We make grippers and robot hands for light assembly and research, and sell them through robot dealers. The dealers ask for a human-shaped, five-finger right hand that handles tools and parts made for people.

1. Volume: 100 hands a year.
2. Twenty separately driven axes, four in each digit. Every finger joint bends at least 90° and every finger spreads at least 12° each way. Thumb and index finger must pinch small parts.
3. At most 260 mm from mounting face to middle fingertip when straight. Palm at most 115 mm wide and 45 mm thick. Mass at most 1.2 kg, with all drives inside the hand.
4. Each fingertip, and the thumb's, lifts 1 kg. The closed hand holds 25 kg by a handle against the palm.
5. When a stop circuit cuts power, the grasp must hold. A person must then be able to free the part with hand tools.
6. Any joint runs through its travel in 1.3 s, unloaded.
7. Duty is strokes with pauses, between held grasps. Life: 100,000 grasps before overhaul.
8. Indoor use at 5 to 40 °C, with dust and oily parts. No cables outside.
9. Supply 12 V, 96 W, with RS-485, by an XT30 (2+2) plug through the middle of our adapter. A USB-C service port must be reachable on the mounted hand.
10. Our adapter to ISO 9409-1-50-4-M6 has four M4 screws on 14 × 30 mm (30 across the palm), a 16 mm spigot with a 14 mm bore, 2.5 mm high, and a 4 mm pin, 5 mm high, 11 mm toward the palm's face and 4 mm toward the thumb.
11. A dealer can replace any failed drive with hand tools.
12. We have CNC mills and lathes, gear cutting, sheet metal, plastic printers, small presses and an electronics bench. Suppliers cover castings, mouldings, heat treatment, coatings, motors and bearings.

**Design reasoning**

**What a fingertip and a handle ask of the joints**

I take finger links of 38 and 33 mm and thumb links of 33 and 58 mm, with the load 24 mm beyond the end joint. One kilogram is 9.81 N. Own weight adds up to about 0.06 N m.

| Axis | Lever, mm | Needed, N m | Rated / peak, N m | Unloaded, °/s |
|---|---|---|---|---|
| Finger spread | 109 | 1.07 | 1.25 / 1.8 | 110 |
| Finger base | 95 | 0.93 | 1.5 / 3.0 | 96 |
| Finger middle | 57 | 0.56 | 1.25 / 1.8 | 110 |
| Finger and thumb end | 24 | 0.24 | 1.0 / 1.2 | 88 |
| Thumb base | 115 | 1.13 | 1.5 / 3.0 | 96 |
| Thumb opposition | 115 | 1.13 | 1.25 / 1.8 | 110 |
| Thumb middle | 82 | 0.80 | 1.5 / 3.0 | 96 |

A 25 kg handle puts 245 N / 4 = 61 N on each finger. At peak torque, that allows levers of 49 mm at the base joint, 29 mm at the middle one and 20 mm at the end one.

**Where twenty drives fit**

| Option | Result at these limits |
|---|---|
| Motors in the palm, cords to the joints | On a pulley of 7 mm radius, 3.0 N m is a cord force of 430 N. The tip's cords cross three other joints, and holding without power needs twenty brakes. |
| Gearmotor and bevel gears in each link | A 12 mm planetary reducer bears about 0.45 N m at peak, so 3.0 N m needs a further ratio of about 7, and a brake. |
| Gearmotor and worm in each link | A ratio of 26 or 30 follows the reducer, and the worm locks. Chosen. |

Each flexion drive lies in the link that it moves. Only four spread drives and the thumb's base drive take up palm space. Links are 19 mm wide at a pitch of 23 mm.

**One joint module in two sizes**

The six large modules serve finger base, thumb base and thumb middle. Fourteen small ones serve the rest.

- Large: 12 mm motor, 64:1 reducer, 30-tooth wheel, centres 6.5 mm apart. 3.1 mN m × 1,920 × 0.25 = 1.5 N m.
- Small: 10 mm motor, 100:1, 26 teeth, centres 5.9 mm. 1.9 mN m × 2,600 × 0.254 = 1.25 N m.
- In the tips: the small module with an 8 mm motor and 125:1.

The small reducer gives 2.74 × 100 × 0.73 = 200 mN m at peak, all that a 10 mm steel reducer bears. The large one gives 290 of 450.

**A waisted worm, because one tooth is too few**

The large wheel's peak tooth force is 3.0 N m / 4.5 mm = 667 N. A straight worm would put it on one or two teeth. An hourglass worm with 4.7 mm of thread spans five pitches of 0.94 mm, so four to five teeth share it. We hob the wheel as a plain involute gear and chase the worm's groove to envelop it. Each pair is lapped together and stays together.

The lead angle is 4.3°. At a mesh friction of 0.07 the flanks alone only just balance; the friction of thrust washers and journals gives the lock its margin. The washers carry 333 N / 11.7 mm² = 28 MPa at rated torque.

The wheel turns in bronze bushes. Ball bearings of this size bear a quarter of the peak load. Two bushes of 6 mm bore with 1.65 mm of bearing length see 710 N / 19.8 mm² = 36 MPa. The small bushes at the thumb's opposition joint have it harder. A straight thumb can push with 3.0 N m / 82 mm = 36.6 N, which tilts their hub by 36.6 N × 115 mm = 4.2 N m. Over 6.25 mm that is 672 N on each, or 81 MPa before the teeth's share, so they need a test, and a harder bronze if they wear.

**From module to link**

A fitted 2 mm bolt and a dowel, 9.6 mm apart on the large module, pass the torque in shear: 3.0 N m / 9.6 mm = 313 N, or 100 MPa in the bolt. The dowel's seat is a slot toward the bolt, so their pitch needs no close tolerance. A hexagon shaft, 3 or 3.5 mm across flats, joins the wheel to the joint's fork. A vee in the fork lets the joint close to 100°.

**A palm that takes 245 N**

The pad presses on a ribbed nylon shell, whose six oblong posts, 6 × 8 mm, stand on a 7 mm aluminium plate. One screwed post alone would see 245 N / 37.9 mm² = 6.5 MPa. The plate also holds the five palm modules and the controller, and is screwed and dowelled to the wrist base.

**Materials and processes for 100 hands**

| Pieces | Material | Process and what it asks |
|---|---|---|
| Links, knuckles, tip frames, thumb structure, palm frame, wrist base | aluminium 7075-T6 | milled; rounded inside corners, hexagons broached |
| Shells, covers, tips | PA12 | nylon powder printing; no tool, outer face down |
| Palm pad | rubber NBR | moulded; oil-resistant, one parting line |
| Housings, side covers | stainless steel 303 | milled; bores reamed |
| Worms | 16MnCr5 | turned, chased, case-hardened, ground, lapped |
| Wheels | 42CrMo4 | turned, broached, hobbed, hardened, lapped |
| Shafts | 42CrMo4 | cut from hexagon bar, hardened, flats ground |
| Headed dowels | 42CrMo4 | turned from bar |
| Bushes, end plugs | phosphor bronze | turned, reamed |
| Driver boards, controller | FR4 | etched, reflowed |

Gearmotors, magnets, O-rings, thrust washers, sockets, screws and the palm's force sensor are bought. The gearmotors must be built to our lengths, 18.5 and 22.5 mm.

**Wires through the joints**

A flexible circuit runs from board to board along each digit, in ducts in the link walls. It crosses each flexion joint in a free bow behind the shaft, and each spread joint in a bow past the housing. Its copper is 12 µm thick in the middle of each leaf, so a bend of 4 mm radius strains it by 0.006 / 4 = 0.15%. Both ends of a bow are bedded in silicone, which keeps movement off the plugs. A magnet on each wheel gives the joint's absolute angle, after the gears' play.

**Building and opening it**

1. Modules are built, greased and closed on the bench.
2. All but the five palm modules go into their links, the large ones with their circuits already plugged; then the links are pinned joint by joint. A punch drives a shaft out again.
3. The small modules' circuits are laid in and plugged, then covers and tips go on.
4. Wrist base, frame, palm modules and controller are joined; the digits are pinned on.
5. The two palm shells close last, and come off with all digits in place.

For a dead hand, a slot in the worm's nose lies behind a rubber cap. One turn moves the joint 12° or 14°.

**Check against the brief**

| Need | Verdict |
|---|---|
| 100 a year | Not shown yet for our own pieces: only the palm pad needs its own mould, but the hours for chasing and lapping 2,000 worm pairs are to be worked out. A maker for 2,000 special gearmotors a year is still to be found |
| Twenty axes; 90° bend | Met: 100°, for some joints only with the thumb or a neighbour moved aside |
| 12° spread | Met at 15°, but only when neighbouring fingers move aside |
| Pinch | Met in reach, at 83° of opposition with the index base at 78°. Each joint has about 1.5° of play by estimate, so accuracy on small parts is to be tested |
| Size | Met: about 232 mm long of 260, palm 101 wide of 115 and 39 thick of 45 |
| 1.2 kg | 1.0 kg by estimate; to be weighed |
| 1 kg at each tip | To be tested: it holds by sum, tightest at opposition with 1.19 of 1.25 N m, but the gearmotors' ratings are unproved |
| 25 kg handle | To be tested. Joints hold within the levers above if the fingers share alike; which handles keep within them has to be worked out. With the load on the pad's edge, the root of a round 6 mm post might see 13 to 15 MPa against the 12 I allow for lasting load, so creep matters. The posts are therefore oblong, with the long side along the spread motors, which are only 0.5 mm away: 15 × 28.3 mm² / 40.3 mm² = 10.5 MPa. How far they creep under a held load is to be tested |
| Holds without power | To be tested under vibration; a joint that creeps needs a brake. At rest the worms lock by sum down to a mesh friction of 0.04: the load turns the worm on a lever of 2 mm × tan 1.9° = 0.066 mm, and washers and journals resist on 0.108 mm. There is no clutch, so an outside blow can overload a locked joint. If its teeth break, the load drops. Joints of both sizes must be loaded until they give way, and the manual must state what they bear and keep people from under a held load |
| Freed by hand | Partly missed: flexion joints show their caps only when well bent, and spread and opposition can't be reached. The thumb base's cap lies under the back shell, which has a 6 mm hole with a rubber stopper in line with that worm. For the rest, a release that a hand tool reaches at any angle has to be worked out |
| 1.3 s | To be tested: 100° / 88 = 1.14 s by sum, without starting and stopping, and the gearmotors are unproved |
| 100,000 grasps | To be tested. Flank pressure is estimated at 1,300 to 1,450 MPa at peak, far above continuous practice, so the wear must be worked out too, and larger gears drawn if it is too great; gearmotor ratings and circuits are also unproved |
| Duty, 40 °C | To be tested: driver chips would overheat if run without pause, so each board counts heat and switches off. The grease's drag at 5 °C is to be measured |
| Dust and oil | Gears are sealed, boards are not: they need a protective coating, which isn't in the model yet; to be tested |
| No outside cables | Met, though the circuits show behind well-bent joints |
| 12 V, 96 W | Met by rationing: all motors at rated torque could draw about 15 A, and the controller allows 6. In a fault, melting fuses would open only if the source could give 15 A, so the controller has electronic ones. The main one trips at 7.2 A, give or take 10%: 7.2 × 1.1 = 7.9 A at most, against 96 W / 12 V = 8 A |
| RS-485 | Met: two of the XT30 (2+2) socket's four contacts take the pair to the controller |
| Adapter | Met by size: four M4 on 14 × 30 mm, a 16 mm seat 3 mm deep and a 4 mm pin hole 5.5 mm deep. But the supply socket's corners clear the spigot's bore by only 0.17 mm, so no potting resin may stand there |
| USB-C | To be tried: a plug body 6.5 mm high clears the adapter's face by only 0.05 mm; if it fouls, the socket must sit higher |
| Replaceable drives | Missed at the five end joints, where the tip's bonded shells are lost; the others come out by undoing screws, shafts and plugs, and in the thumb link by drawing a pressed dowel, which is to be tried. Each end drive is therefore sold as a finished tip with its circuit, to be pinned on whole, a finger's while bent, since a straight one hides its set screw; the thumb's can be plugged in only while the thumb link's module is out. This stays open: the buyer has yet to say whether whole tips will do; if not, the shells must be screwed on, not bonded |

**Next steps**

Step 1 isn't in the model that follows. Both steps hold up its release.

1. Give spread and opposition a way to be wound open by hand, and the flexion joints one that works at any angle.
2. Load joints of both sizes until they give way.

design.py (build123d, millimetres) builds the pieces and their assembly, and ends with product, the parts list, where each made piece names the folder of its shop programs. Its other words: bodies: what moves as one, the first standing still; joins: how the copies of a body hold; joints: a tree, each at 0 in the pose drawn; couples: gears, screws, belts and cables; cables: drawn only; order: each copy with the way it comes from, and how far; show: about six seconds of the product at work; stands: false if it is held, hung or bolted down; mounted: what a wall, door or bench holds; yearly: how many are made in a year; spec: the ratings, loads, sizes and flows of such a product; drives: what moves each axis; tools: tool points with their payload. Part 1 of 3:

FILE: design.py
"""Five-finger right hand: twenty axes, each with its own hourglass-worm joint module."""

import cmath
import functools
import math
from bisect import bisect
from dataclasses import dataclass, field
from itertools import accumulate, cycle

from build123d import *


# ---------------------------------------------------------------- joint module
# Origin in the middle of the wheel; X toward the motor, Y the output axis (cover at +Y), the worm at -Z.
GEAR_MODULE = 0.3  # the finest hob
PRESSURE_ANGLE = 20
WORM_D, CREST_D = 4, 5.5  # pitch diameter at the waist, and outside diameter
BACKLASH, TIP_CLEARANCE = 0.04, 0.06  # taken off the worm's thread; with the bushes' play, the centres may lie 0.04 short
STEEPEST_FLANK = 5  # a chasing tool can't undercut the ends of the thread
THREAD_TURNS = 3  # to each side of the waist, run-out included
WHEEL_FACE = 2.4
JOURNAL_BORE, JOURNAL_D, JOURNAL_CHAMFER = 2, 1.97, 0.15
COLLAR_D, WASHER_T = 4.4, 0.5  # its faces take the wheel's force on PTFE-lined washers: 28 MPa at the large module's rated torque
RELEASE_W, RELEASE_DEPTH = 0.4, 0.5  # slot in the worm's nose for an ISO 2380 0.4 x 2 blade, which winds a dead joint open
JOURNAL_FLAT = 0.55  # from the axis; drives from the planet carrier
END_FLOAT = 0.01  # the plug is run up until the worm drags, and eased
BUSH_D, BUSH_PRESS, BUSH_LENGTH = 3, 0.02, 1.5
BUSH_BORE = JOURNAL_BORE + BUSH_PRESS  # it closes by the interference when it is pressed in
FLANGE_D, FLANGE_T = 5.2, 0.5
PLUG_D, FINE_PITCH, PLUG_RUN_OUT = 6, 0.35, 0.55
PLUG_PILOT, PLUG_PLAY = 1.3, 0.02  # centres the plug in the reamed chamber
PLUG_SLOT_W, PLUG_SLOT_DEPTH = 1, 0.3
CAP_D, CAP_T, RUBBER_SQUEEZE = 4, 0.7, 1.05  # the cap in the plug's face; it is prised out from the slot
DIMPLE_D, DIMPLE_DEPTH, DIMPLE_ABOVE = 1, 0.6, 3.95  # over the plug; a punch in it locks the thread
NOSE_D, NOSE_LENGTH, NOSE_DRILLED = 5, 2.4, 3.1  # the reducer's plain nose
PEG_D, PEG_HOLE, PEG_L, PEG_AT = 1.2, 1.25, 1.2, (-2.3, 3.3)  # keys the reducer; y, and height over the worm's axis
NECK_L, NECK_END = 0.5, 1.5  # a reducer that is wider than the housing swells between these
MODULE_W, LID_T, SPIGOT_PLAY = 10, 1.2, 0.01
LAND_W, LAND_DROP = 2, 0.3  # beside the raised band of the arch
UNDER_WORM = 5.2  # worm's axis to the housing's bottom
# The wheel runs in bronze bushes, captive between its shoulders and the lips: ball bearings of this size bear a quarter of its peak load.
BEARING_W, LIP_T = 2.3, 0.4
BOND = 0.02  # play in a seat, which retaining compound fills and seals
HUB_PLAY, WHEEL_FLOAT = 0.02, 0.06
SEAL_CORD, GLAND_W, GLAND_DEPTH = 0.5, 0.65, 0.4  # an O-ring in each bush, squeezed by a fifth
WHEEL_PLAY, FORK_PLAY = 0.005, 0.02  # the ground shaft is a push fit in its wheel; in the fork its set screw takes up the play
MAGNET_T = 1
# A fitted bolt at the top of the housing and a dowel at the worm's height pass the joint's torque to the link in shear.
BOLT_D, BOLT_THREAD, LINK_BOLT_L, TIP_SCREW_L = 2, 3, 12, 11  # shoulder screws with an M1.6 thread
BOLT_SPARE = 0.2  # a reamed seat goes so far past its bolt or dowel
BOLT_HOLE = 2.1  # in the side cover, which its spigot locates
DOWEL_D, DOWEL_PRESS, DOWEL_SHANK = 2, 0.015, 2.4  # pressed in as far as its head, it ends short of the reducer's nose
DOWEL_HEAD, DOWEL_PROUD, DOWEL_CHAMFER = 2.4, 1.9, 0.2
LONG_DOWEL_HEAD, LONG_DOWEL_PROUD, PULL_TAPPED, PULL_DRILLED = 3, 5.4, 2.6, 3.3  # the thumb link's has an M1.6 thread to draw it by
REAMER_ROOM = 0.5  # drilled beyond the reamed depth
FOOT_X, FOOT_TAPPED, FOOT_DRILLED = 0.5, 3.4, 4  # two threads for the modules that are held by one side
CORNER_R, LEAD_IN = 1.5, 0.3
LID_SCREW_Z, LID_SCREW_GAP = -2.1, 1.8  # the screw under the bolt; the last screw's distance from the corner's centre
LID_SCREW_TAPPED, LID_SCREW_DRILLED, LONG_SCREW_MORE = 2.2, 2.6, 1.4
BOARD_W, BOARD_T, BOARD_GAP = 9.6, 0.8, 0.5
BOARD_R = 0.5  # inside corners, left by the router
TONGUE_Y, TONGUE_WALL = (-0.2, 3.4), 0.4  # the board's tongue takes the angle sensor up to the wheel's chamber
POCKET_W, POCKET_PLAY = 2, 0.1  # the tongue's pocket, filled with resin
WING_L, WING_Y = 5.5, 7.2  # the board's wings carry the bus sockets
SOCKET_IN, SOCKET_H = 0.6, 0.65  # from a wing's end, and under it, to where the flex leaves
TERMINAL_W, TERMINAL_L, TERMINAL_IN = 8, 1.4, 1  # the motor's terminal block, and its middle from the motor's end
PINS, PIN_PITCH, PIN_D, PIN_HOLE, PIN_PROUD = 8, 1, 0.3, 0.45, 0.25
FLEX_T, FLEX_W, FLEX_Y = 0.12, 2, 6.1  # the flexible circuit's three leaves, and its middle beside the module
PLANETARY_EFFICIENCY = 0.73  # three stages
MESH_FRICTION, BUSH_FRICTION, WASHER_FRICTION = 0.07, 0.08, 0.05  # lapped flanks and bronze in molybdenum grease, and PTFE; the worms lock down to 0.04
FLOOR_T, FLOOR_PLAY = 1.5, 0.02  # a link's gripping wall, which lies on the housing's top


@dataclass(frozen=True)
class Size:
    """One size of joint module, and the fork that takes it."""

    name: str
    teeth: int
    thread_half: float  # half the length of the thread
    thrust: float  # waist to the faces of bush and plug
    arch: float  # housing radius over the wheel
    rear: float  # axis to the reducer's face
    hub_d: float  # bore of the wheel's bushes
    shaft_af: float
    drive_l: float  # reducer and motor
    board_z: float  # underside of the driver board
    bow: float  # length of flex that hangs free behind the shaft
    bolt: tuple
    wings: tuple  # from the reducer's face
    seam: float  # axis to the root face of the link that carries the module
    face: float  # axis to that link's gripping face

    wheel_r = property(lambda s: s.teeth * GEAR_MODULE / 2)
    centres = property(lambda s: s.wheel_r + WORM_D / 2)
    cavity_d = property(lambda s: 2 * (s.wheel_r + GEAR_MODULE) + 0.6)
    top = property(lambda s: s.face - FLOOR_T - FLOOR_PLAY)
    bottom = property(lambda s: s.centres + UNDER_WORM)
    bearing_d = property(lambda s: s.hub_d + 2)
    lip_d = property(lambda s: s.hub_d + 0.4)
    magnet_d = property(lambda s: 2 * s.wheel_r - 0.3)
    step_d = property(lambda s: s.hub_d + 0.8)
    tongue = property(lambda s: s.rear - s.cavity_d / 2 - TONGUE_WALL - POCKET_PLAY)
    pocket_z = property(lambda s: s.board_z + BOARD_T + POCKET_PLAY / 2 - POCKET_W / 2)
    duct_roof = property(lambda s: s.board_z - WING_PLAY)
    wing_roof = property(lambda s: s.board_z + BOARD_T + WING_PLAY)
    collar = property(lambda s: s.thrust - WASHER_T - END_FLOAT / 2)  # waist to each of the worm's thrust faces
    tail = property(lambda s: s.rear + 0.5)  # waist to the worm's driven end
    nose = property(lambda s: s.arch - CAP_T - 0.1)  # and to its other end
    flat_from = property(lambda s: s.rear - NOSE_LENGTH - 0.4)
    plug_l = property(lambda s: s.arch - s.thrust)
    plug_tapped = property(lambda s: s.plug_l - PLUG_PILOT + PLUG_RUN_OUT)
    low = property(lambda s: CORNER_R - s.bottom)
    feet = property(lambda s: [(FOOT_X, s.low), (s.rear - CORNER_R, s.low)])
    lid_screws = property(lambda s: [(CORNER_R - s.arch, s.low), (FOOT_X, s.low), (s.rear - CORNER_R, LID_SCREW_Z), s.long_screw])
    long_screw = property(lambda s: (s.rear - CORNER_R - LID_SCREW_GAP, s.low))  # its hole is deeper, for a screw through a shell or lid
    dowel = property(lambda s: (s.bolt[0], -s.centres))
    cheek = property(lambda s: s.seam - 0.4)  # radius of the fork round the shaft
    cheek_top = property(lambda s: s.seam - 1)
    boss = property(lambda s: s.shaft_af / 2 + 1)  # what the flex's duct leaves round the shaft


@dataclass(frozen=True)
class Gearmotor:
    """Built to the hand's lengths by a maker of miniature drives: a slotted brushless motor with Hall sensors, and three planetary stages."""

    name: str
    size: Size
    reducer_d: float
    reducer_l: float
    motor_d: float
    rpm: int  # unloaded, at 12 V
    mnm: tuple  # rated for strokes, and at the driver's current limit; the worm holds without current
    ohms: float
    planetary: int  # ratio

    ratio = property(lambda g: g.planetary * g.size.teeth)
    speed = property(lambda g: 6 * g.rpm // g.ratio)  # degrees a second at the joint, unloaded


# Gears, motors and bearings of all sizes
SMALL = Size("Small", teeth=26, thread_half=2.3, thrust=3, arch=5.4, rear=8, hub_d=5, shaft_af=3, drive_l=18.5, board_z=0.2, bow=21.2,
             bolt=(6.2, 2.6), wings=(2.5, 13), seam=4, face=5.8)
LARGE = Size("Large", teeth=30, thread_half=2.35, thrust=3.2, arch=6, rear=9, hub_d=6, shaft_af=3.5, drive_l=22.5, board_z=0.7, bow=22.8,
             bolt=(7, 3.1), wings=(2.5, 14.5), seam=4.5, face=6.4)
# Steel reducers of 10 mm bear 150 mN m, and 200 at the peak; those of 12 mm, 300 and 450. These give 114 / 137, 139 / 200 and 145 / 290.
TIP_MOTOR = Gearmotor("Tip", SMALL, reducer_d=10, reducer_l=8, motor_d=8, rpm=48000, mnm=(1.25, 1.5), ohms=9.4, planetary=125)
SMALL_MOTOR = Gearmotor("Small", SMALL, reducer_d=10, reducer_l=9, motor_d=10, rpm=48000, mnm=(1.9, 2.74), ohms=4.1, planetary=100)
LARGE_MOTOR = Gearmotor("Large", LARGE, reducer_d=12, reducer_l=10.5, motor_d=12, rpm=31000, mnm=(3.1, 6.2), ohms=3.1, planetary=64)
HELIX = math.degrees(math.atan(GEAR_MODULE / WORM_D))
CHAMBER_D = PLUG_D - FINE_PITCH

# ---------------------------------------------------------------- fingers
# A link lies as its module does: X toward the tip, Z toward the gripping face.
KNUCKLE_L, BASE_L, MIDDLE_L = 14, 38, 33
LINK_W = 19
CHANNEL_W = MODULE_W + 0.1
MOTOR_ROOM = LARGE_MOTOR.reducer_d + 0.3  # the channel is widened for the large gearmotor
EDGE_R = 3
DECK = 8  # axis to the joint between link and cover
MITRE, NOTCH_ANGLE = 2, 38  # the vee that lets a joint close to 100 degrees
MILL_R = 2.2  # inside corners
SHAFT_L, SHAFT_CHAMFER = 17, 0.2  # it stops on its chamfer where the far cheek's hexagon ends
BOLT_SEAT, BOLT_HEAD_HOLE = 7.4, 3.3  # middle plane to the underside of the bolt's head
BOLT_TAPPED, BOLT_DRILLED = 0.55, 1.1  # past the bolt's tip
DOWEL_SLOT_Y, DOWEL_SLOT_R, DOWEL_PLAY = 7.4, 1.1, 0.02  # the dowel's seats are slots toward the bolt, so that their pitch is free
DUCT_Y, DUCT_R, DUCT_W = 7.4, 1.5, 3.04  # the flex lies in a duct in the +Y wall, open to the back
WING_PLAY, WING_ROOM, RIB_W = 0.2, 1, 3  # the rib in it takes the cover's screw
# Each end of a bow is bedded in silicone on a ramp in the duct's roof, so that no stroke reaches a plug.
CRADLE_Z, CRADLE_ANGLE = -1.5, 60  # the foot of the ramps, and their slope
FORK_CRADLE, ROOT_CRADLE = 4.9, 1.5  # that foot, before the shaft and before the reducer's face
CRADLE_BED = 0.85  # from the bottom of the ramp's trough to the flex, which lies across its lips
COVER_T, COVER_R, COVER_CROWN, COVER_GAP = 1.2, 4.2, 0.4, 0.2
COVER_LIP = 3  # a cover reaches so far back over its joint
LIP_DEPTH = SMALL.bottom + 0.5 + COVER_T  # where the lip's slanted seam ends; the cover before it ends parallel to that seam
FLARE, FLARE_END = 2, 7  # and its lip turns up by so much, from there on
TAB_L, TAB_SLANT, TAB_END, TAB_T, TAB_SCREW_Z = 14, 2, 4.7, 1.4, -6.6
COVER_SCREW_SUNK = 0.2
SET_SCREW_D, SET_SCREW_SUNK = 2, 6.5
KNUCKLE_BACK, KNUCKLE_FRONT, KNUCKLE_SHOULDER = 12.5, 5.5, 5.8
SPREAD_Z = -4  # middle of the spread module, in the knuckle
KNUCKLE_ROOF, KNUCKLE_SKIRT, KNUCKLE_SLOT = 8.3, 7.8, 7
TIP_T, TIP_GAP = 1.1, 0.15  # a shell's wall, and its play round frame and module
# A milled frame takes the tip's load to the module; the shells are bonded on it.
TIP_FRAME_PLAN = [(8.3, 8.1), (12, 5.8), (21, 3.5)]  # x, half width
TIP_FRAME_R, TIP_FRAME_WALL = 2, (12.5, -7.6)  # its long edges; the end and the foot of the wall with the dowel's slot
TIP_BRIDGE, TIP_BOLT_SEAT = (1.3, 3.4), 6.4
TIP_CRADLE = 0.8  # the frame's ramp for the flex is flat; its foot, before the reducer's face
LONG_SCREW_L, LONG_SCREW_SEAT, LONG_SCREW_BOSS = 8, 8.6, 3.2
# x, half width, back, face, fullness (face, back), widest line
TIP_ROWS = [(-4, 9.3, -12.7 - FLARE, 5.7, (5.6, 4.5), -4), (1, 9.3, -13.1, 5.7, (5.6, 4.4), -4), (FLARE_END, 9.3, -12.5, 5.7, (5.6, 4.3), -4),
            (13, 8.9, -12.1, 5.9, (3.9, 3.4), -4.5), (35.5, 8.1, -11.8, 5.8, (2.9, 2.9), -6)]
TIP_DOME = 16
TIP_PARTING = [(SMALL.seam, 0.5), (5.5, -2.2), (8, -4.8), (11, -5.7), (19, -6.6), (37, -7.4)]

FINGERS = ("little", "ring", "middle", "index")
FINGER_PITCH, FINGER_CENTRE, FINGER_X = 23, -4.5, 1.5
FINGER_Z = {"little": 114, "ring": 123, "middle": 126, "index": 125}
FINGER_POSE = {"little": (1, 0, 0, 2), "ring": (-3, 3, 20, 0), "middle": (0, 30, 22, 10), "index": (0, 78, 6, 17)}
SPREAD_RANGE, FLEXION_RANGE = (-15, 15), (0, 100)

# ---------------------------------------------------------------- thumb
ROOT_X, ROOT_Y, ROOT_Z = 9.5, 20.5, 33.5  # where the base and opposition axes cross
THUMB_POSE = (0, 83, 58, 2)  # base, opposition, middle and end flexion
THUMB_BASE_RANGE, OPPOSITION_RANGE = (0, 60), (0, 90)
ARM_L, ARM_H, ARM_BACK, ARM_WALL = 33, 18, 7.4, 1.2
ARM_FORK_Z = -2.9  # middle plane of the thumb, in the arm
ARM_FLAT = 1.5  # the fork's underside stays flat so far past the shaft, for the set screw's drill
ARM_SHELF_Y = -1  # beyond the housing, a shelf beside the board ties the far cheek to the pocket's floor
ARM_LEDGE_Y, ARM_LEDGE_Z, ARM_LEDGE_RUN = -3, -10.1, 2.4  # and a ledge beside the gearmotor the near cheek: its top, its side and its run-out
ARM_THROAT = 23.1  # the floor ends here, in round corners
ARM_PANEL, ARM_PANEL_DEPTH = (16, 25.5, -4.7, 4.2), 0.3  # x and y of the sunk panel in its side
ARM_GUARD = (29.5, 35, 2.4)  # the lid's tongue under the flex: end of its floor, end of its rail, and inner edge
ARM_BOLT_L, ARM_BOLT_SEAT, LID_BOLT_SEAT, SHAFT_ROOM = 5, 7.3, 6, 4.2
BARREL_R, BARREL_TOP, BARREL_BOTTOM, BARREL_AHEAD = 7.5, 15.5, 13, 7
WEB_T, YOKE_T, YOKE_REACH = 2.8, 3, 10.5
FLEX_HOLE_D, FLEX_HOLE = 3.5, (4, -6.3)  # through the web, with a grommet
FLEX_FLANGE_D, FLEX_FLANGE_T = 4.2, 0.5  # the grommet's flange is sunk, clear of the bow
ROOT_SHAFT_L = 25
THUMB_L, THUMB_W, THUMB_BACK, THUMB_DECK = 58, 21, 14, 2.5
THUMB_POCKET_W, THUMB_POCKET_R, THUMB_WING_FLOOR = 16.6, 3.2, -2
THUMB_TUNNEL_FLOOR, THUMB_MOUTH = -11, (-2, 1)  # the flex bows in the tunnel, and is bedded in its mouth
THUMB_FOOT_SCREW_L, THUMB_FOOT_SCREW_SUNK = 8, 0.3
THUMB_LUG = (19, 7)  # reach and height of the lugs under the cover
THUMB_TAB = [(20.5, -THUMB_DECK), (23, 1.2), (37, 1.2), (41, -THUMB_DECK)]
THUMB_SCREWS = [(15.4, 4.8), (44.6, 2.5)]
THUMB_FRONT_LUG = (43, 46.5, 3.9)  # its ends and its top
THUMB_TIP_SCREW, THUMB_TIP_SEAT = (6.2, -3), 9.3
THUMB_COVER_R, THUMB_COVER_MITRE = 6, 41
KEY_HOLE_D = 3  # lets the hexagon key reach the set screw under the tip's lip
THUMB_COVER_ROWS = [(0, 14), (30, 12), (64, 7.5)]  # x, height
THUMB_TIP_ROWS = [(-4, 10.4, -14.2, 5.6, (5, 6), -6), (7, 10.3, -13.6, 5.7, (4.5, 5.5), -6), (16, 9.8, -12.8, 5.8, (3.6, 4.6), -6.3), (38.5, 9, -12, 5.4, (3, 3.8), -7)]
THUMB_TIP_DOME = 16
THUMB_TIP_PARTING = [(SMALL.seam, 3.9), (7.8, 3.9), (14, -1.2), (22, -2.8), (42, -5)]

# ---------------------------------------------------------------- palm
# z, little-finger side, thumb side, back, front, fullness (back, front)
PALM_ROWS = [(9, -27, 29, -20.5, 17.4, (6, 6)), (15, -31, 31, -20.9, 17.2, (6, 6)), (23, -36, 36, -21.5, 16.8, (6, 5.5)),
             (33, -40.5, 40, -22.2, 16.2, (6, 5)), (45, -44.5, 43, -22.6, 15.6, (6, 4.6)), (56, -47.6, 47, -22.8, 15.6, (6, 4.7)),
             (65, -49.4, 50, -23, 15.6, (6, 4.7)), (77, -50.4, 44.5, -23, 14.6, (6, 4.5)), (90, -50.8, 43.8, -23, 14, (6, 4.5)),
             (103, -50.8, 43.8, -22, 13.4, (6, 4.5)), (120, -50, 43.8, -18.5, 12.6, (6, 4.5))]
PALM_WIDEST, PALM_WALL, PALM_SPLIT = -5, 2.2, -3.2
PALM_TOP = [(-56, 101), (-46, 101.6), (-31, 104.5), (-24, 112), (-8, 113.5), (-3, 116), (30, 115.4), (39, 110.5), (52, 110.5)]
PALM_STEP, PALM_STEP_R = [(33, 115.4), (35, 110.5)], 0.8  # in front, it takes the place of the last slope
PALM_HUMP_X, PALM_HUMP = -13, [(-49, 100), (-41, 109), (-22, 113), (-22, 95), (-49, 95)]  # the back rises sooner than the front
PALM_MOUTH = (-11.6, 7.6, -48.2, 41.5)  # x and y of the opening for the knuckles
MOUTH_NOTCH = (-13, -7, 36)  # for the index module's upper bolt
RECESS = [(56, 14.5), (3.5, 14.5, 5), (2, 49, 9), (31, 54.5, 20), (56, 68.5)]
RECESS_FLOOR, RECESS_WALL = -1.9, 1.6
RECESS_SLOT_Y, RECESS_SLOT_PLAY = 7.5, 0.6  # lets the palm shell come off over the thumb's root
RECESS_WINDOW = (0.5, 12, 23, 36, -0.9)  # y, z and roof of the room for the thumb's flex
PAD_OUTLINE = [(-24, 20.5), (-14, 22.5), (-7.5, 29), (-4, 42), (2.5, 54), (15, 61.5), (31, 68), (39, 81), (37, 95), (23, 104), (0, 107),
               (-24, 104.5), (-41, 97), (-47, 85), (-47.4, 69), (-43.4, 49), (-37, 32), (-32, 24)]
PAD_PROUD, PAD_SUNK = 0.6, 1
# Where the pad wraps round the palm's sides its seat ends on a ledge, so that neither piece has a feather edge: x, z
PAD_LEDGE = [(13.2, 15), (13.2, 26), (10, 44), (10, 65), (9.1, 74), (9.1, 78), (10, 85), (10, 115)]
PAD_RIB_PITCH, PAD_GROOVE_W, PAD_GROOVE_DEPTH = 2.5, 0.6, 0.2
SENSOR_AT, SENSOR_D, SENSOR_T, SENSOR_X = (-8, 82), 14, 0.3, 12.6
POST_YS = (-24.6, -1.6, 21.4)  # between the spread motors
POSTS = [(POST_YS[0], 77), (POST_YS[2], 77), (-30, 40)]  # y, z of the screws through both shells
POST_D, POST_LONG, POST_SEAT, SHELL_SCREW_L = 6, 8, -20, 16  # the palm shell's posts are oblong, along the spread motors: round ones would creep
STOPPER_D, STOPPER_L, STOPPER_Y, STOPPER_BOSS = 6, 3, 36, 32.5  # shuts the way to the thumb base's worm; y of its outer face, and of its boss's inner end
# ribs that lead a grasp from the whole pad to the posts, and run into the wall of the thumb's recess: (y0, y1, z0, z1)
PALM_RIBS = [(-55, 50, 76, 79), (-55, 50, 90, 92.5), (-55, 50, 57.5, 60.5), (-55, 5, 37.5, 42.5), (-27.2, -22, 24, 105), (-4.2, 1, 39, 105), (19, 24, 50, 105)]
STRUTS = [(y, 90) for y in POST_YS]  # stand on the frame's beam
PALM_RIB_X = 4.8
# Behind the pad's seat the front wall is thicker from side to side, and passes over the frame's toe: y, z
PAD_BACKING = [(-60, 19), (-14, 19), (-8, 25), (60, 25), (60, 130), (-60, 130)]
SHELL_LIFT = 22  # takes the posts clear of the knuckles; the shell then leaves toward the little finger
COLLAR_X, COLLAR_Y, COLLAR_R, COLLAR_Z = 34, 52, 3, 4
COLLAR_SCREW_Z, COLLAR_SCREW_X, COLLAR_SCREW_Y = 6.4, 10, 13
COLLAR_TAPPED, COLLAR_DRILLED = 5.6, 6.3  # from the outside of the collar
WRIST_X, WRIST_Y, WRIST_H, WRIST_R = 29, 47, 11.5, 2.5
WRIST_BOLTS = (14, 30)  # four M4 for the arm's adapter
WRIST_PILOT_D, WRIST_PILOT_DEPTH = 16, 3
WRIST_PIN_D, WRIST_PIN_DEPTH, WRIST_PIN = 4, 5, (11, 4)  # H7 for the adapter's ISO 2338 dowel, so that the hand goes on one way
USB_W, USB_H, USB_L, USB_Z = 9, 3.2, 7, 3.3  # USB Type-C receptacle
USB_PLUG_W, USB_PLUG_H = 12.8, 6.9  # room in the collar for the 12.35 x 6.5 body of a USB Type-C plug
GLUE_GAP = 0.1  # over the sockets' sizes
GROMMET_D, GROMMET_L, GROMMET_Y, SERVICE_WAY_FLOOR = 6, 6, -14.5, 1.2
SERVICE_LEAD_D, SUPPLY_LEAD_D, SHEATH_Z = 1.5, 3.4, 21  # the supply's cores part where its sheath ends
PLUG_X, PLUG_Y, PLUG_L, CUP_L = 13.6, 5.4, 10, 3  # XT30 (2+2) socket, and its solder cups
CONTACTS = [(-4, 0, 2), (1, 0, 2), (4.6, -0.9, 0.7), (4.6, 0.9, 0.7)]  # x, y, diameter
PLUG_SUNK, LEAD_WINDOW = 0.3, (12, 8, 1.6)  # the window clears the sleeved cups and passes the lead's Micro-Fit plug; the socket stops at its ends
FRAME_BACK, FRAME_T, THUMB_SEAT_T = -17.5, 7, 4
THUMB_SEAT, THUMB_SEAT_R = (-13, 40.5), 3.2  # y and z to which the plate is thinned for the thumb's base module
THUMB_TROUGH = (11.2, 10)  # end and width of the trough in it for that module's gearmotor
THUMB_LUG_AT = (23.5, 28.2)  # the corner under the yoke that takes that module's front bolt
FRAME_RIB = (-26.5, 42)  # beside the seat, up from the foot
# A spread module's pad, in y and z from its axis: the horn beside the knuckle takes the upper bolt
FRAME_PAD = [(11.1, -8.5), (11.1, 1.2), (8.6, 1.2), (3.4, -2.5), (-5, -2.5), (-5, -8.5)]
HORN_T, HORN_POCKET, MODULE_BOLT_L = 3.4, (5.5, 13, -10), 6  # it is thinned from behind for the bolts' heads
FRAME_BEAM_Z, FRAME_BEAM_T = 82, 2  # stiffens the row of pads against the fingers' moments
FRAME_FOOT, FRAME_FOOT_H, FRAME_FOOT_X = 21, 9.2, -7
FRAME_TOE = (-10.2, -3.6, 13.8)  # its sides and its end; it reaches across the wrist to the third screw
FRAME_SCREWS = [(-10.5, -9), (-10.5, 9), (10.5, -6.9)]
FRAME_DOWELS, DOWEL_L = [(-11, 0), (5.8, -6.9)], 5  # pressed into the frame; the wrist base has a hole for one and a slot for the other
FRAME_SCREW_SEAT, FRAME_TAPPED, FRAME_DRILLED = 4.5, 6, 7
CONTROLLER_W, CONTROLLER_H, CONTROLLER_T = 62, 26, 1.6
CONTROLLER_AT, CONTROLLER_LIFT, CONTROLLER_HOLES = (-4, 59), 2.5, (55, 19)
# sockets on the controller: the middle of each mouth, and the way that it faces
CONTROLLER_SOCKETS = {"little": (-31, 0, 180), "ring": (-13, 13, 90), "middle": (10, 13, 90), "index": (31, 0, 0), "thumb": (1, -13, 270),
                      "supply": (-10, -13, 270), "service": (-20, -13, 270), "sensor": (-4, 13, 90)}
CONTROLLER_TAPPED, CONTROLLER_DRILLED = 5.2, 6
SUPPLY_PEG_D, SUPPLY_PEG_IN = 3, 4.6  # Micro-Fit 3.0 header
SAMPLE_SIZE, SAMPLE_AT = (11, 8, 12.7), (92, 30, 120.2)

# countersunk screws: thread, head diameter, head height (ISO 2009, ISO 7046)
M1_2, M1_6 = (1.2, 2.4, 0.72), (1.6, 3, 0.96)
COARSE = {1.2: 0.25, 1.6: 0.35, 2: 0.4, 3: 0.5, 4: 0.7}
M1_6_HOLE = 1.7
WIDE_HOLE = {1.2: 1.5, 1.6: 2}  # ISO 273 coarse, where a printed piece meets a pattern of threads
COVER_SCREW_L, COLLAR_SCREW_L = 3, 5
SET_SCREW_L = 3

HALF = MODULE_W / 2
LID_FACE, BEARING_FACE = HALF - LID_T, HALF - LIP_T - BEARING_W
FRAME_FACE = FRAME_BACK + FRAME_T
SPREAD_X = FINGER_X + SPREAD_Z
PAD_FACE, THUMB_SEAT_X = SPREAD_X - HALF, FRAME_BACK + THUMB_SEAT_T
BASE_MODULE_X = THUMB_SEAT_X + HALF
RELEASE_X, RELEASE_Z = BASE_MODULE_X, ROOT_Z - LARGE.centres  # the thumb base's worm lies along Y
TROUGH_X = BASE_MODULE_X - MOTOR_ROOM / 2
FINGER_Y = {finger: FINGER_CENTRE + (k - 1.5) * FINGER_PITCH for k, finger in enumerate(FINGERS)}


# ---------------------------------------------------------------- modelling helpers
def contour(*corners):
    """A polygon; a corner (u, v, r) is rounded."""
    points = [corner[:2] for corner in corners]
    clockwise = sum(a[0] * b[1] - b[0] * a[1] for a, b in zip(points, points[1:] + points[:1])) < 0
    with BuildSketch() as sketch:
        Polygon(*(points[::-1] if clockwise else points), align=None)
        for u, v, r in (corner for corner in corners if len(corner) > 2):
            fillet(sketch.vertices().sort_by_distance((u, v, 0))[0], r)
    return sketch.sketch


def panel(u0, u1, v0, v1, r=0):
    """A rectangle between those limits."""
    return contour(*[(u, v, r) if r else (u, v) for u, v in ((u0, v0), (u1, v0), (u1, v1), (u0, v1))])


def hexagon(across_flats):
    with BuildSketch() as sketch:
        RegularPolygon(across_flats / 2, 6, major_radius=False)
    return sketch.sketch


def along_x(sketch, x0, x1, mode=Mode.ADD):
    """Extrudes a sketch in (y, z)."""
    return extrude(Plane.YZ.offset(x0) * sketch, x1 - x0, dir=(1, 0, 0), mode=mode)


def along_y(sketch, y0, y1, mode=Mode.ADD):
    """Extrudes a sketch in (x, z)."""
    return extrude(Plane.XZ.offset(-y0) * sketch, y1 - y0, dir=(0, 1, 0), mode=mode)


def along_z(sketch, z0, z1, mode=Mode.ADD):
    """Extrudes a sketch in (x, y)."""
    return extrude(Plane.XY.offset(z0) * sketch, z1 - z0, dir=(0, 0, 1), mode=mode)


def turned(*corners, mode=Mode.ADD):
    """Revolves a profile in (r, z) about Z."""
    return revolve(Plane.XZ * contour(*corners), Axis.Z, mode=mode)


def rod(d, start, end, mode=Mode.ADD):
    way = Vector(end) - Vector(start)
    add(Solid.make_cylinder(d / 2, way.length, Plane(start, z_dir=way)), mode=mode)


def hole(d, start, end):
    rod(d, start, end, Mode.SUBTRACT)


def blind(d, at, inward, depth):
    hole(d, at, Vector(at) + Vector(inward) * depth)


def tapped(d, at, inward, depth, drilled):
    blind(d, at, inward, depth)
    blind(d - COARSE[d], at, inward, drilled)


def lead_in(d, at, inward):
    """The chamfer at the mouth of a bore."""
    add(Solid.make_cone(d / 2 + LEAD_IN, d / 2 - LEAD_IN, 2 * LEAD_IN, Plane(at, z_dir=inward)), mode=Mode.SUBTRACT)


def countersunk(screw, at, inward, depth, deeper=0, sunk=0, wide=False):
    """A clearance hole with its 90 degree seat. Under the surface, the seat's cone is cut deeper, or it is sunk in a bore."""
    d, head, _ = screw
    rim, mouth = head / 2 + 0.1 + deeper, Vector(at) - Vector(inward) * deeper
    blind(WIDE_HOLE[d] if wide else d + 0.1, at, inward, depth)
    add(Solid.make_cone(rim, d / 2, rim - d / 2, Plane(mouth, z_dir=inward)), mode=Mode.SUBTRACT)
    blind(2 * rim, mouth, -Vector(inward), sunk + 1)


def section(x, y0, y1, z0, z1, n, mid):
    """The outline across X at x, widest at height mid. n (above, below): 2 an ellipse, 6 nearly square."""
    y, half, edges = (y0 + y1) / 2, (y1 - y0) / 2, []
    for high, power in zip((z1 - mid, z0 - mid), n):
        turns = [k * math.pi / 400 for k in range(401)]
        rise = [abs(math.sin(t)) ** (2 / power) if 0 < k < 400 else 0 for k, t in enumerate(turns)]
        fine = [Vector(x, y + half * math.copysign(abs(math.cos(t)) ** (2 / power), math.cos(t)), mid + high * r) for t, r in zip(turns, rise)]
        run = [0, *accumulate((b - a).length for a, b in zip(fine, fine[1:]))]
        spots = [(bisect(run, s := run[-1] * k / 16) - 1, s) for k in range(1, 16)]
        points = [fine[0], *(fine[i] + (fine[i + 1] - fine[i]) * ((s - run[i]) / (run[i + 1] - run[i])) for i, s in spots), fine[-1]]
        ways = [Vector(0, 0, way * high).normalized() * (run[-1] / 16) for way in (1, -1)]
        edges.append(Edge.make_spline(points, ways, parameters=list(range(17)), scale=False))
    return Wire(edges)


def domed(row, depth):
    """Rows that close the last row over that depth."""
    x, y0, y1, z0, z1, n, mid = row
    shares = (1, 0.99, 0.97, 0.93, 0.87, 0.8, 0.7, 0.6, 0.5, 0.4, 0.3, 0.2, 0.12)
    return [(x - depth * (1 - math.sqrt(1 - f * f)), y0 * f, y1 * f, mid + (z0 - mid) * f, mid + (z1 - mid) * f, n, mid) for f in shares]


def evened(rows, count=22):
    """Rows at even steps, on curves that pass through the given ones and never overshoot them."""
    flat = [(*r[:5], *r[5], r[6]) for r in rows]
    steps = [math.hypot(b[0] - a[0], max(abs(v - u) for u, v in zip(a[1:5], b[1:5]))) for a, b in zip(flat, flat[1:])]
    rates = [[(v - u) / h for u, v in zip(a, b)] for a, b, h in zip(flat, flat[1:], steps)]
    slopes = [rates[0], *([2 * p * q / (p + q) if p * q > 0 else 0 for p, q in zip(a, b)] for a, b in zip(rates, rates[1:])), rates[-1]]
    out = []
    for i in range(count):
        s, k = i * sum(steps) / (count - 1), 0
        while k < len(steps) - 1 and s > steps[k]:
            s, k = s - steps[k], k + 1
        t, h = s / steps[k], steps[k]
        r = [(1 + 2 * t) * (1 - t) ** 2 * a + t * (1 - t) ** 2 * h * p + t * t * (3 - 2 * t) * b + t * t * (t - 1) * h * q
             for a, b, p, q in zip(flat[k], flat[k + 1], slopes[k], slopes[k + 1])]
        out.append((*r[:5], (r[5], r[6]), r[7]))
    return out


def body(rows, wall=0.0, dome=0, at=Plane.XY):
    """A smooth solid along X through rows (x, y0, y1, z0, z1, n, mid), or what lies a wall inside it."""
    def slope(k, i):
        a, b = rows[max(k - 1, 0)], rows[min(k + 1, len(rows) - 1)]
        return (b[i] - a[i]) / (b[0] - a[0])

    inner = [(r[0], *(r[i] + wall * math.hypot(1, slope(k, i)) * (1 if i % 2 else -1) for i in range(1, 5)), *r[5:]) for k, r in enumerate(rows)]
    if dome:
        inner[-1:] = domed((inner[-1][0] - wall, *inner[-1][1:]), dome - wall)
    return Solid.make_loft([at * section(*row) for row in evened(inner)])


# ---------------------------------------------------------------- joint module: made pieces
def housing_outline(s, drop=LAND_DROP):
    """With the arch lowered by so much."""
    with BuildSketch() as sketch:
        add(contour((-s.arch, -drop), (-s.arch, -s.bottom, CORNER_R), (s.rear, -s.bottom, CORNER_R), (s.rear, s.top, 2 * LEAD_IN), (0, s.top)))
        with Locations((0, -drop)):
            Circle(s.arch)
        fillet(sketch.vertices().sort_by_distance((math.sqrt(s.arch**2 - (s.top + drop) ** 2), s.top, 0))[0], MILL_R)
    return sketch.sketch


def bearing_seat(s, side):
    """The seat of one wheel bush, with the lip that holds it and its seal."""
    hole(s.bearing_d, (0, 0, 0), (0, side * (HALF - LIP_T), 0))
    hole(s.lip_d, (0, 0, 0), (0, side * HALF, 0))
    lead_in(s.bearing_d, (0, side * BEARING_FACE, 0), (0, side, 0))


def lid_screw_depths(s, screw):
    more = LONG_SCREW_MORE * (screw == s.long_screw)
    return LID_SCREW_TAPPED + more, LID_SCREW_DRILLED + more


def housing(s):
    joint, z, (bolt_x, bolt_z) = LID_FACE, -s.centres, s.bolt
    with BuildPart() as part:
        along_y(housing_outline(s), -HALF, joint)
        chamfer(part.faces().sort_by(Axis.Y)[0].edges(), LEAD_IN)
        along_y(housing_outline(s, 0), LAND_W - HALF, HALF - LAND_W)
        hole(s.cavity_d, (0, -BEARING_FACE, 0), (0, joint, 0))
        lead_in(s.cavity_d, (0, joint, 0), (0, -1, 0))
        bearing_seat(s, -1)
        hole(CHAMBER_D, (-s.arch, 0, z), (s.thrust + FLANGE_T, 0, z))
        blind(PLUG_D, (-s.arch, 0, z), (1, 0, 0), s.plug_tapped)
        blind(DIMPLE_D, (-s.arch, 0, z + DIMPLE_ABOVE), (1, 0, 0), DIMPLE_DEPTH)
        hole(BUSH_D, (0, 0, z), (s.rear, 0, z))
        blind(NOSE_D, (s.rear, 0, z), (-1, 0, 0), NOSE_DRILLED)
        lead_in(NOSE_D, (s.rear, 0, z), (-1, 0, 0))
        blind(PEG_HOLE, (s.rear, PEG_AT[0], z + PEG_AT[1]), (-1, 0, 0), PEG_L + BOLT_SPARE)
        pocket = panel(TONGUE_Y[0] - POCKET_PLAY - POCKET_W / 2, 2 * HALF, s.pocket_z - POCKET_W / 2, s.pocket_z + POCKET_W / 2, POCKET_W / 2 - 0.01)
        along_x(pocket, s.rear - s.tongue - POCKET_PLAY, s.rear, Mode.SUBTRACT)
        hole(BOLT_D, (bolt_x, -HALF, bolt_z), (bolt_x, HALF, bolt_z))
        hole(DOWEL_D, (bolt_x, -HALF, z), (bolt_x, HALF, z))  # reamed right through, in one holding with the bolt's hole; the cover shuts it
        for x, foot_z in s.feet:
            tapped(M1_6[0], (x, -HALF, foot_z), (0, 1, 0), FOOT_TAPPED, FOOT_DRILLED)
        for x, screw_z in s.lid_screws:
            tapped(M1_2[0], (x, joint, screw_z), (0, -1, 0), *lid_screw_depths(s, (x, screw_z)))
    return part.part


def side_cover(s):
    joint, (bolt_x, bolt_z) = LID_FACE, s.bolt
    with BuildPart() as part:
        along_y(housing_outline(s), joint, HALF)
        chamfer(part.faces().sort_by(Axis.Y)[-1].edges(), LEAD_IN)
        rod(s.cavity_d - SPIGOT_PLAY, (0, joint, 0), (0, BEARING_FACE, 0))
        chamfer(part.faces().sort_by(Axis.Y)[0].edges(), LEAD_IN)
        bearing_seat(s, 1)
        hole(BOLT_HOLE, (bolt_x, joint, bolt_z), (bolt_x, HALF, bolt_z))
        for x, z in s.lid_screws:
            countersunk(M1_2, (x, HALF, z), (0, -1, 0), LID_T)
    return part.part


def half_tooth(s, r):
    """Half the angle that the wheel's involute tooth takes up at that radius."""
    base = s.wheel_r * math.cos(math.radians(PRESSURE_ANGLE))
    pitch, there = (math.acos(min(1, base / radius)) for radius in (s.wheel_r, r))
    return math.pi / 2 / s.teeth + math.tan(pitch) - pitch - math.tan(there) + there


def worm_groove(s, turn):
    """The worm envelops the wheel: so many turns from the waist its groove is the tooth that has swung with it, so that
    four to five teeth bear. Both flanks, as (r, z) from the root outward."""
    swing, steepest, flanks = 2 * math.pi * turn / s.teeth, math.tan(math.radians(STEEPEST_FLANK)), {-1: [], 1: []}
    for side, flank in flanks.items():
        for reach in (s.wheel_r + GEAR_MODULE * (1 - k / 2) for k in range(6)):
            angle = swing + side * (half_tooth(s, reach) + BACKLASH / 2 / reach)
            r, z = s.centres - reach * math.cos(angle), reach * math.sin(angle)
            flank.append((r, side * max([side * z] + [side * z0 + steepest * (r - r0) for r0, z0 in flank])))
    root = min(flank[0][0] for flank in flanks.values()) - TIP_CLEARANCE
    return [[(root, flank[0][1] - side * steepest * (flank[0][0] - root)), *flank] for side, flank in flanks.items()]


def worm_waist(s):
    """The radius of the hourglass, and how far from the waist it reaches the crest diameter."""
    radius = s.wheel_r - GEAR_MODULE
    return radius, math.sqrt(radius**2 - (s.centres - CREST_D / 2) ** 2)


def worm_end(s, length):
    """The outline from the end of the hourglass to the end of a journal that lies so far from the waist."""
    journal, crest = JOURNAL_D / 2, CREST_D / 2
    return [(crest, worm_waist(s)[1]), (crest, s.thread_half), (COLLAR_D / 2, s.collar), (journal, s.collar), (journal, length - JOURNAL_CHAMFER), (journal - JOURNAL_CHAMFER, length)]


def worm(s):
    """Along Z, the driven end at +Z; one start, right-handed."""
    radius, waist = worm_waist(s)
    crest = CREST_D / 2
    with BuildPart() as part:
        with BuildSketch(Plane.XZ):
            with BuildLine():
                ThreePointArc((crest, -waist), (s.centres - radius, 0), (crest, waist))
                Polyline(*worm_end(s, s.tail), (0, s.tail), (0, -s.nose), *[(r, -z) for r, z in reversed(worm_end(s, s.nose))])
            make_face()
        revolve(axis=Axis.Z)
        for half_turn in range(-2 * THREAD_TURNS, 2 * THREAD_TURNS):
            sections = []
            for k in range(7):
                turn = (half_turn + k / 6) / 2
                low, high = ([Vector(r, 0, z) for r, z in flank] for flank in worm_groove(s, turn))
                edges = [Edge.make_line(low[0], high[0]), Edge.make_line(*high[:2]), Edge.make_spline(high[1:], parameters=list(range(6))),
                         Edge.make_line(high[-1], low[-1]), Edge.make_spline(low[:0:-1], parameters=list(range(6))), Edge.make_line(low[1], low[0])]
                sections.append(Wire(edges).rotate(Axis.Z, 360 * turn))
            add(Solid.make_loft(sections), mode=Mode.SUBTRACT)
        along_z(panel(JOURNAL_FLAT, 2, -2, 2), s.flat_from, s.tail, Mode.SUBTRACT)
        along_z(panel(-RELEASE_W / 2, RELEASE_W / 2, -2, 2), -s.nose, RELEASE_DEPTH - s.nose, Mode.SUBTRACT)
    return part.part


def wheel_hub(s):
    """From the end face to the shoulder for the bearing."""
    hub, shoulder = (s.hub_d - HUB_PLAY) / 2, BEARING_FACE - WHEEL_FLOAT / 2
    return [(hub - LEAD_IN, HALF), (hub, HALF - LEAD_IN), (hub, shoulder), (s.step_d / 2, shoulder)]


def wheel(s):
    """Along Z; a tooth points to +X in the middle plane. The teeth are hobbed, and the worm is cut to envelop them."""
    pitch, twist = 2 * math.pi / s.teeth, WHEEL_FACE * math.tan(math.radians(HELIX)) / s.wheel_r
    radii = [s.wheel_r + GEAR_MODULE * share for share in (-1.25, -0.6, 0, 0.5, 1)]

    def flank(tooth, side):
        angles = [tooth * pitch - twist / 2 + side * half_tooth(s, r) for r in radii]
        return [(r * math.cos(angle), r * math.sin(angle)) for r, angle in zip(radii, angles)]

    with BuildSketch(Plane.XY.offset(-WHEEL_FACE / 2)) as teeth:
        with BuildLine():
            for k in range(s.teeth):
                Spline(*flank(k, -1))
                Line(flank(k, -1)[-1], flank(k, 1)[-1])
                Spline(*flank(k, 1)[::-1])
                Line(flank(k, 1)[0], flank(k + 1, -1)[0])
        make_face()
    with BuildPart() as part:
        add(Solid.extrude_linear_with_rotation(teeth.sketch.face(), (0, 0, 0), (0, 0, WHEEL_FACE), math.degrees(twist)))
        turned((0, HALF), *wheel_hub(s), *[(r, -z) for r, z in reversed(wheel_hub(s))], (0, -HALF))
        along_z(hexagon(s.shaft_af + WHEEL_PLAY), -HALF, HALF, Mode.SUBTRACT)
        for side in (-1, 1):
            lead_in(s.shaft_af + LEAD_IN, (0, 0, side * HALF), (0, 0, -side))
    return part.part


def plug_outline(s):
    """From the thrust face, over pilot and thread, to the slotted face."""
    r, pilot, thread_l, edge = PLUG_D / 2, (CHAMBER_D - PLUG_PLAY) / 2, s.plug_l - PLUG_PILOT, FINE_PITCH / 2
    return [(pilot - LEAD_IN, s.plug_l), (pilot, s.plug_l - LEAD_IN), (pilot, thread_l), (r, thread_l - edge), (r, edge), (r - edge, 0)]


def end_plug(s):
    """Along Z from its slotted face; it is the worm's outer bearing, reamed right through, and sets the end float."""
    with BuildPart() as part:
        turned((0, s.plug_l), *plug_outline(s), (0, 0))
        hole(JOURNAL_BORE, (0, 0, 0), (0, 0, s.plug_l))
        hole(CAP_D, (0, 0, 0), (0, 0, CAP_T))
        along_z(panel(-PLUG_D, PLUG_D, -PLUG_SLOT_W / 2, PLUG_SLOT_W / 2), 0, PLUG_SLOT_DEPTH, Mode.SUBTRACT)
    return part.part


def make_worm_bush():
    """Along Z from its thrust face."""
    r, length = (BUSH_D + BUSH_PRESS) / 2, FLANGE_T + BUSH_LENGTH
    with BuildPart() as part:
        turned((BUSH_BORE / 2, 0), (FLANGE_D / 2, 0), (FLANGE_D / 2, FLANGE_T), (r, FLANGE_T), (r, length - LEAD_IN), (r - LEAD_IN / 3, length), (BUSH_BORE / 2, length))
    return part.part


def wheel_bush_outline(s):
    """From the thrust face to the end with the seal's gland, which has the lead-in."""
    r = (s.bearing_d - BOND) / 2
    return [(r, 0), (r, BEARING_W - LEAD_IN), (r - LEAD_IN / 3, BEARING_W)]


def wheel_bush(s):
    with BuildPart() as part:
        turned((s.hub_d / 2, 0), *wheel_bush_outline(s), (s.hub_d / 2, BEARING_W))
        hole(s.hub_d + 2 * GLAND_DEPTH, (0, 0, BEARING_W - GLAND_W), (0, 0, BEARING_W))
    return part.part


def shaft_end(across_flats, length):
    """The lead-in, from the end face out past the corners."""
    return [(across_flats / 2 - SHAFT_CHAMFER, length / 2), (across_flats / 2 + 2 * SHAFT_CHAMFER, length / 2 - 3 * SHAFT_CHAMFER)]


def output_shaft(across_flats, length):
    """Along Z; its flats are ground after hardening, to suit the broached holes of the lot's hardened wheels."""
    with BuildPart() as part:
        along_z(hexagon(across_flats), -length / 2, length / 2)
        end = [*reversed(shaft_end(across_flats, length)), (0, length / 2)]
        turned(*end, *[(r, -z) for r, z in reversed(end)], mode=Mode.INTERSECT)
    return part.part


def dowel_outline(head, proud):
    """From the end of the head, over the face that it is pressed home on, to the end of the shank."""
    r, edge = (DOWEL_D + DOWEL_PRESS) / 2, DOWEL_CHAMFER
    return [(head / 2 - edge, proud), (head / 2, proud - edge), (head / 2, 0), (r, 0), (r, edge - DOWEL_SHANK), (r - edge / 2, -DOWEL_SHANK)]


def headed_dowel(head, proud, drawn=False):
    with BuildPart() as part:
        turned((0, proud), *dowel_outline(head, proud), (0, -DOWEL_SHANK))
        if drawn:
            tapped(M1_6[0], (0, 0, proud), (0, 0, -1), PULL_TAPPED, PULL_DRILLED)
    return part.part


def board_panels(s, wings):
    """X from the reducer's face: the board, its tongue and so many wings."""
    return [(BOARD_GAP, s.drive_l, -BOARD_W / 2, BOARD_W / 2), (-s.tongue, 2 * BOARD_GAP, *TONGUE_Y), *[(u, u + WING_L, 0, WING_Y) for u in s.wings[:wings]]]


PIN_YS = [(k - (PINS - 1) / 2) * PIN_PITCH for k in range(PINS)]


def driver_board(s, wings=2):
    """With one wing, it ends its branch of the bus."""
    with BuildPart() as part:
        with BuildSketch() as plan:
            for limits in board_panels(s, wings):
                add(panel(*limits))
            roots = [(BOARD_GAP, y) for y in TONGUE_Y] + [(x, BOARD_W / 2) for u in s.wings[:wings] for x in (u, u + WING_L) if x < s.drive_l]
            fillet([plan.vertices().sort_by_distance((*root, 0))[0] for root in roots], BOARD_R)
        extrude(amount=BOARD_T)
        for y in PIN_YS:
            blind(PIN_HOLE, (s.drive_l - TERMINAL_IN, y, 0), (0, 0, 1), BOARD_T)
    return part.part

# ---------------------------------------------------------------- joint module: bought pieces
# The gearmotor lies along Z from its mounting face, with +X toward the driver board.
def reducer(g):
    r, neck, nose, (peg_y, peg_up) = g.reducer_d / 2, HALF, (NOSE_D - BOND) / 2, PEG_AT
    swell = [(neck, NECK_L), (r, NECK_END)] * (r > neck)
    with BuildPart() as part:
        turned((1.85, -NOSE_LENGTH), (nose, -NOSE_LENGTH), (nose, 0), (neck, 0), *swell, (r, g.reducer_l - 0.15), (r - 0.15, g.reducer_l),
               (r - 1.2, g.reducer_l), (r - 1.2, 0.8), (1.85, 0.8))
        rod(PEG_D, (peg_up, -peg_y, 0), (peg_up, -peg_y, -PEG_L))
    return part.part


def planet_carrier(g):
    s = g.size
    r, mouth = g.reducer_d / 2 - 1.4, s.flat_from - s.rear + 0.2
    with BuildPart() as part:
        turned((0, mouth), (1.8, mouth), (1.8, 0.9), (r, 0.9), (r, g.reducer_l - 1.6), (0, g.reducer_l - 1.6))
        with BuildSketch(Plane.XY.offset(mouth)):
            Circle(JOURNAL_BORE / 2)
            add(panel(JOURNAL_FLAT, 2, -2, 2), mode=Mode.SUBTRACT)
        extrude(amount=s.tail - s.rear + 0.2 - mouth, mode=Mode.SUBTRACT)
    return part.part


def motor(g):
    """Its pins carry the three phases, the three Hall signals and their supply."""
    r, z0, z1, board = g.motor_d / 2, g.reducer_l, g.size.drive_l, g.size.centres + g.size.board_z
    row = z1 - TERMINAL_IN
    with BuildPart() as part:
        turned((0, z0), (r - 0.15, z0), (r, z0 + 0.15), (r, z1 - 0.3), (r - 0.3, z1), (0, z1))
        along_z(panel(1, board, -TERMINAL_W / 2, TERMINAL_W / 2), row - TERMINAL_L / 2, row + TERMINAL_L / 2)
        for y in PIN_YS:
            rod(PIN_D, (board, y, row), (board + BOARD_T + PIN_PROUD, y, row))
        hole(g.motor_d - 3, (0, 0, z0 + 1), (0, 0, z1 - 2))
        hole(1.06, (0, 0, z0), (0, 0, z1 - 0.5))
    return part.part


def motor_rotor(g):
    r, z0, z1 = g.motor_d / 2 - 1.7, g.reducer_l, g.size.drive_l
    with BuildPart() as part:
        turned((0, z0 - 1.5), (0.9, z0 - 1.5), (0.9, z0 - 0.1), (0.5, z0 - 0.1), (0.5, z0 + 1.1), (r, z0 + 1.1), (r, z1 - 2.1), (0.5, z1 - 2.1), (0.5, z1 - 0.6), (0, z1 - 0.6))
    return part.part


def magnet(s):
    with BuildPart() as part:
        Cylinder(s.magnet_d / 2, MAGNET_T)
        Hole(s.step_d / 2 + 0.02)
    return part.part


def o_ring(s):
    with BuildPart() as part:
        Torus((s.hub_d + SEAL_CORD) / 2, SEAL_CORD / 2)
    return part.part


def make_thrust_washer():
    with BuildPart() as part:
        Cylinder(COLLAR_D / 2, WASHER_T)
        Hole(JOURNAL_BORE / 2 + 0.05)
    return part.part


def make_release_cap():
    """It is squeezed in the end plug, and shuts the worm's chamber."""
    with BuildPart() as part:
        rod(RUBBER_SQUEEZE * CAP_D, (0, 0, 0), (0, 0, CAP_T))
    return part.part


def make_dowel():
    """ISO 2338 m6."""
    with BuildPart() as part:
        rod(DOWEL_D, (0, 0, 0), (0, 0, DOWEL_L))
        chamfer(part.edges().filter_by(GeomType.CIRCLE), DOWEL_CHAMFER)
    return part.part


def countersunk_screw(screw, length):
    d, head, high = screw
    cone = (head - d) / 2
    with BuildPart() as part:
        turned((0, 0), (head / 2, 0), (head / 2, -0.1), (d / 2, -0.1 - cone), (d / 2, -length), (0, -length))
        for u, v in ((head / 4, d / 8), (d / 8, head / 4)):
            along_z(panel(-u, u, -v, v), -0.6 * high, 0, Mode.SUBTRACT)
    return part.part


def cap_screw(d, head, key, length):
    """ISO 4762."""
    with BuildPart() as part:
        turned((0, d), (head / 2 - d / 10, d), (head / 2, 0.9 * d), (head / 2, 0), (d / 2, 0), (d / 2, d / 8 - length), (3 * d / 8, -length), (0, -length))
        along_z(hexagon(key), 0.45 * d, d, Mode.SUBTRACT)
    return part.part


def shoulder_screw(shoulder):
    """With the head of an ISO 4762 M1.6, and a ground shoulder."""
    d, head, r, tip = M1_6[0], M1_6[1], (BOLT_D - 0.01) / 2, -shoulder - BOLT_THREAD
    with BuildPart() as part:
        turned((0, d), (head / 2 - d / 10, d), (head / 2, 0.9 * d), (head / 2, 0), (r, 0), (r, d / 8 - shoulder), (d / 2, -shoulder), (d / 2, tip + d / 8), (3 * d / 8, tip), (0, tip))
        along_z(hexagon(1.5), 0.45 * d, d, Mode.SUBTRACT)
    return part.part


def make_set_screw():
    """ISO 4026."""
    r = SET_SCREW_D / 2
    with BuildPart() as part:
        turned((0, 0), (r, 0), (r, 0.25 - SET_SCREW_L), (r - 0.25, -SET_SCREW_L), (0, -SET_SCREW_L))
        along_z(hexagon(0.9), -1.2, 0, Mode.SUBTRACT)
    return part.part


def make_shell_screw():
    """Thread-forming pan-head screw 2.2."""
    with BuildPart() as part:
        turned((0, 1.8), (1.4, 1.8), (2.1, 1.05), (2.1, 0), (1.1, 0), (1.1, 1.8 - SHELL_SCREW_L), (0.2, -SHELL_SCREW_L), (0, -SHELL_SCREW_L))
        for u, v in ((1, 0.25), (0.25, 1)):
            along_z(panel(-u, u, -v, v), 0.8, 1.8, Mode.SUBTRACT)
    return part.part


# ---------------------------------------------------------------- links, covers and tips
def fork_end(s, x, height):
    """Corners of a fork for a module of that size at x: round the shaft, then up the vee to the gripping face."""
    notch = x - s.seam - 0.8
    return [(x + s.cheek, s.cheek_top, s.cheek_top - 0.05), (notch, s.cheek_top, MILL_R),
            (notch - (height - s.cheek_top) / math.tan(math.radians(NOTCH_ANGLE)), height)]


def bolt_seat(s, half_width, seat=BOLT_SEAT):
    """For the fitted bolt: its head is sunk in the -Y wall, which is reamed."""
    x, z = s.bolt
    hole(BOLT_HEAD_HOLE, (x, -seat, z), (x, -half_width - 1, z))
    hole(BOLT_D, (x, 0, z), (x, -seat, z))


BOLT_TIP = LINK_BOLT_L + BOLT_THREAD - BOLT_SEAT


def bolt_thread(s):
    """It is blind, in the +Y wall."""
    tapped(M1_6[0], (s.bolt[0], 0, s.bolt[1]), (0, 1, 0), BOLT_TIP + BOLT_TAPPED, BOLT_TIP + BOLT_DRILLED)


def dowel_slot(s, back):
    """The dowel slides in from the back."""
    (x, z), half = s.dowel, (DOWEL_HEAD + DOWEL_PLAY) / 2
    along_z(panel(x - half, x + half, -DOWEL_SLOT_Y, 0, DOWEL_SLOT_R), back, z + half + BOLT_SPARE, Mode.SUBTRACT)


def dowel_seat(at, head=DOWEL_HEAD, rotation=90):
    """The short slot that a dowel enters end on."""
    with BuildSketch() as sketch:
        with Locations(at):
            SlotCenterToCenter(2 * BOLT_SPARE, head + DOWEL_PLAY, rotation)
    return sketch.sketch


def motor_room(end):
    """In plan, from the large housing on."""
    return panel(LARGE.rear - 0.2, end, -MOTOR_ROOM / 2, MOTOR_ROOM / 2, MILL_R)


MOTOR_ROOM_END = LARGE.rear + LARGE.drive_l + MILL_R
MOTOR_ROOM_TOP = math.sqrt(MOTOR_ROOM**2 - CHANNEL_W**2) / 2 - LARGE.centres


def side_seat(at, inward, fitted):
    """In a wall that holds a module by one side: the seat that the bolt's shoulder enters so far, and the thread behind it."""
    blind(BOLT_D, at, inward, fitted + BOLT_SPARE + REAMER_ROOM)
    tapped(M1_6[0], at, inward, fitted + BOLT_THREAD + BOLT_TAPPED, fitted + BOLT_THREAD + BOLT_DRILLED)


def duct_plan(x0, x1):
    return panel(x0, x1, DUCT_Y - DUCT_W, DUCT_Y, DUCT_R)


def duct(x0, x1, z0, z1):
    along_z(duct_plan(x0, x1), z0, z1, Mode.SUBTRACT)


def boss_flat(s):
    """The boss round a shaft is eight-sided toward the back: half the length of one side."""
    return s.boss * math.tan(math.pi / 8)


def ramp(x, z, run, rise):
    """The duct's end along a slope that has its foot there."""
    plan = duct_plan(*sorted((x, x + math.copysign(DUCT_W, run))))
    return extrude(Plane.XY.offset(z) * plan, math.hypot(run, rise), dir=Vector(run, 0, rise).normalized(), mode=Mode.PRIVATE)


def cradle_run(z):
    """How far a cradle has run from its foot at that height."""
    return (z - CRADLE_Z) / math.tan(math.radians(CRADLE_ANGLE))


FORK_CRADLE_TOP = -0.3  # above it the duct ends square, clear of the second wing
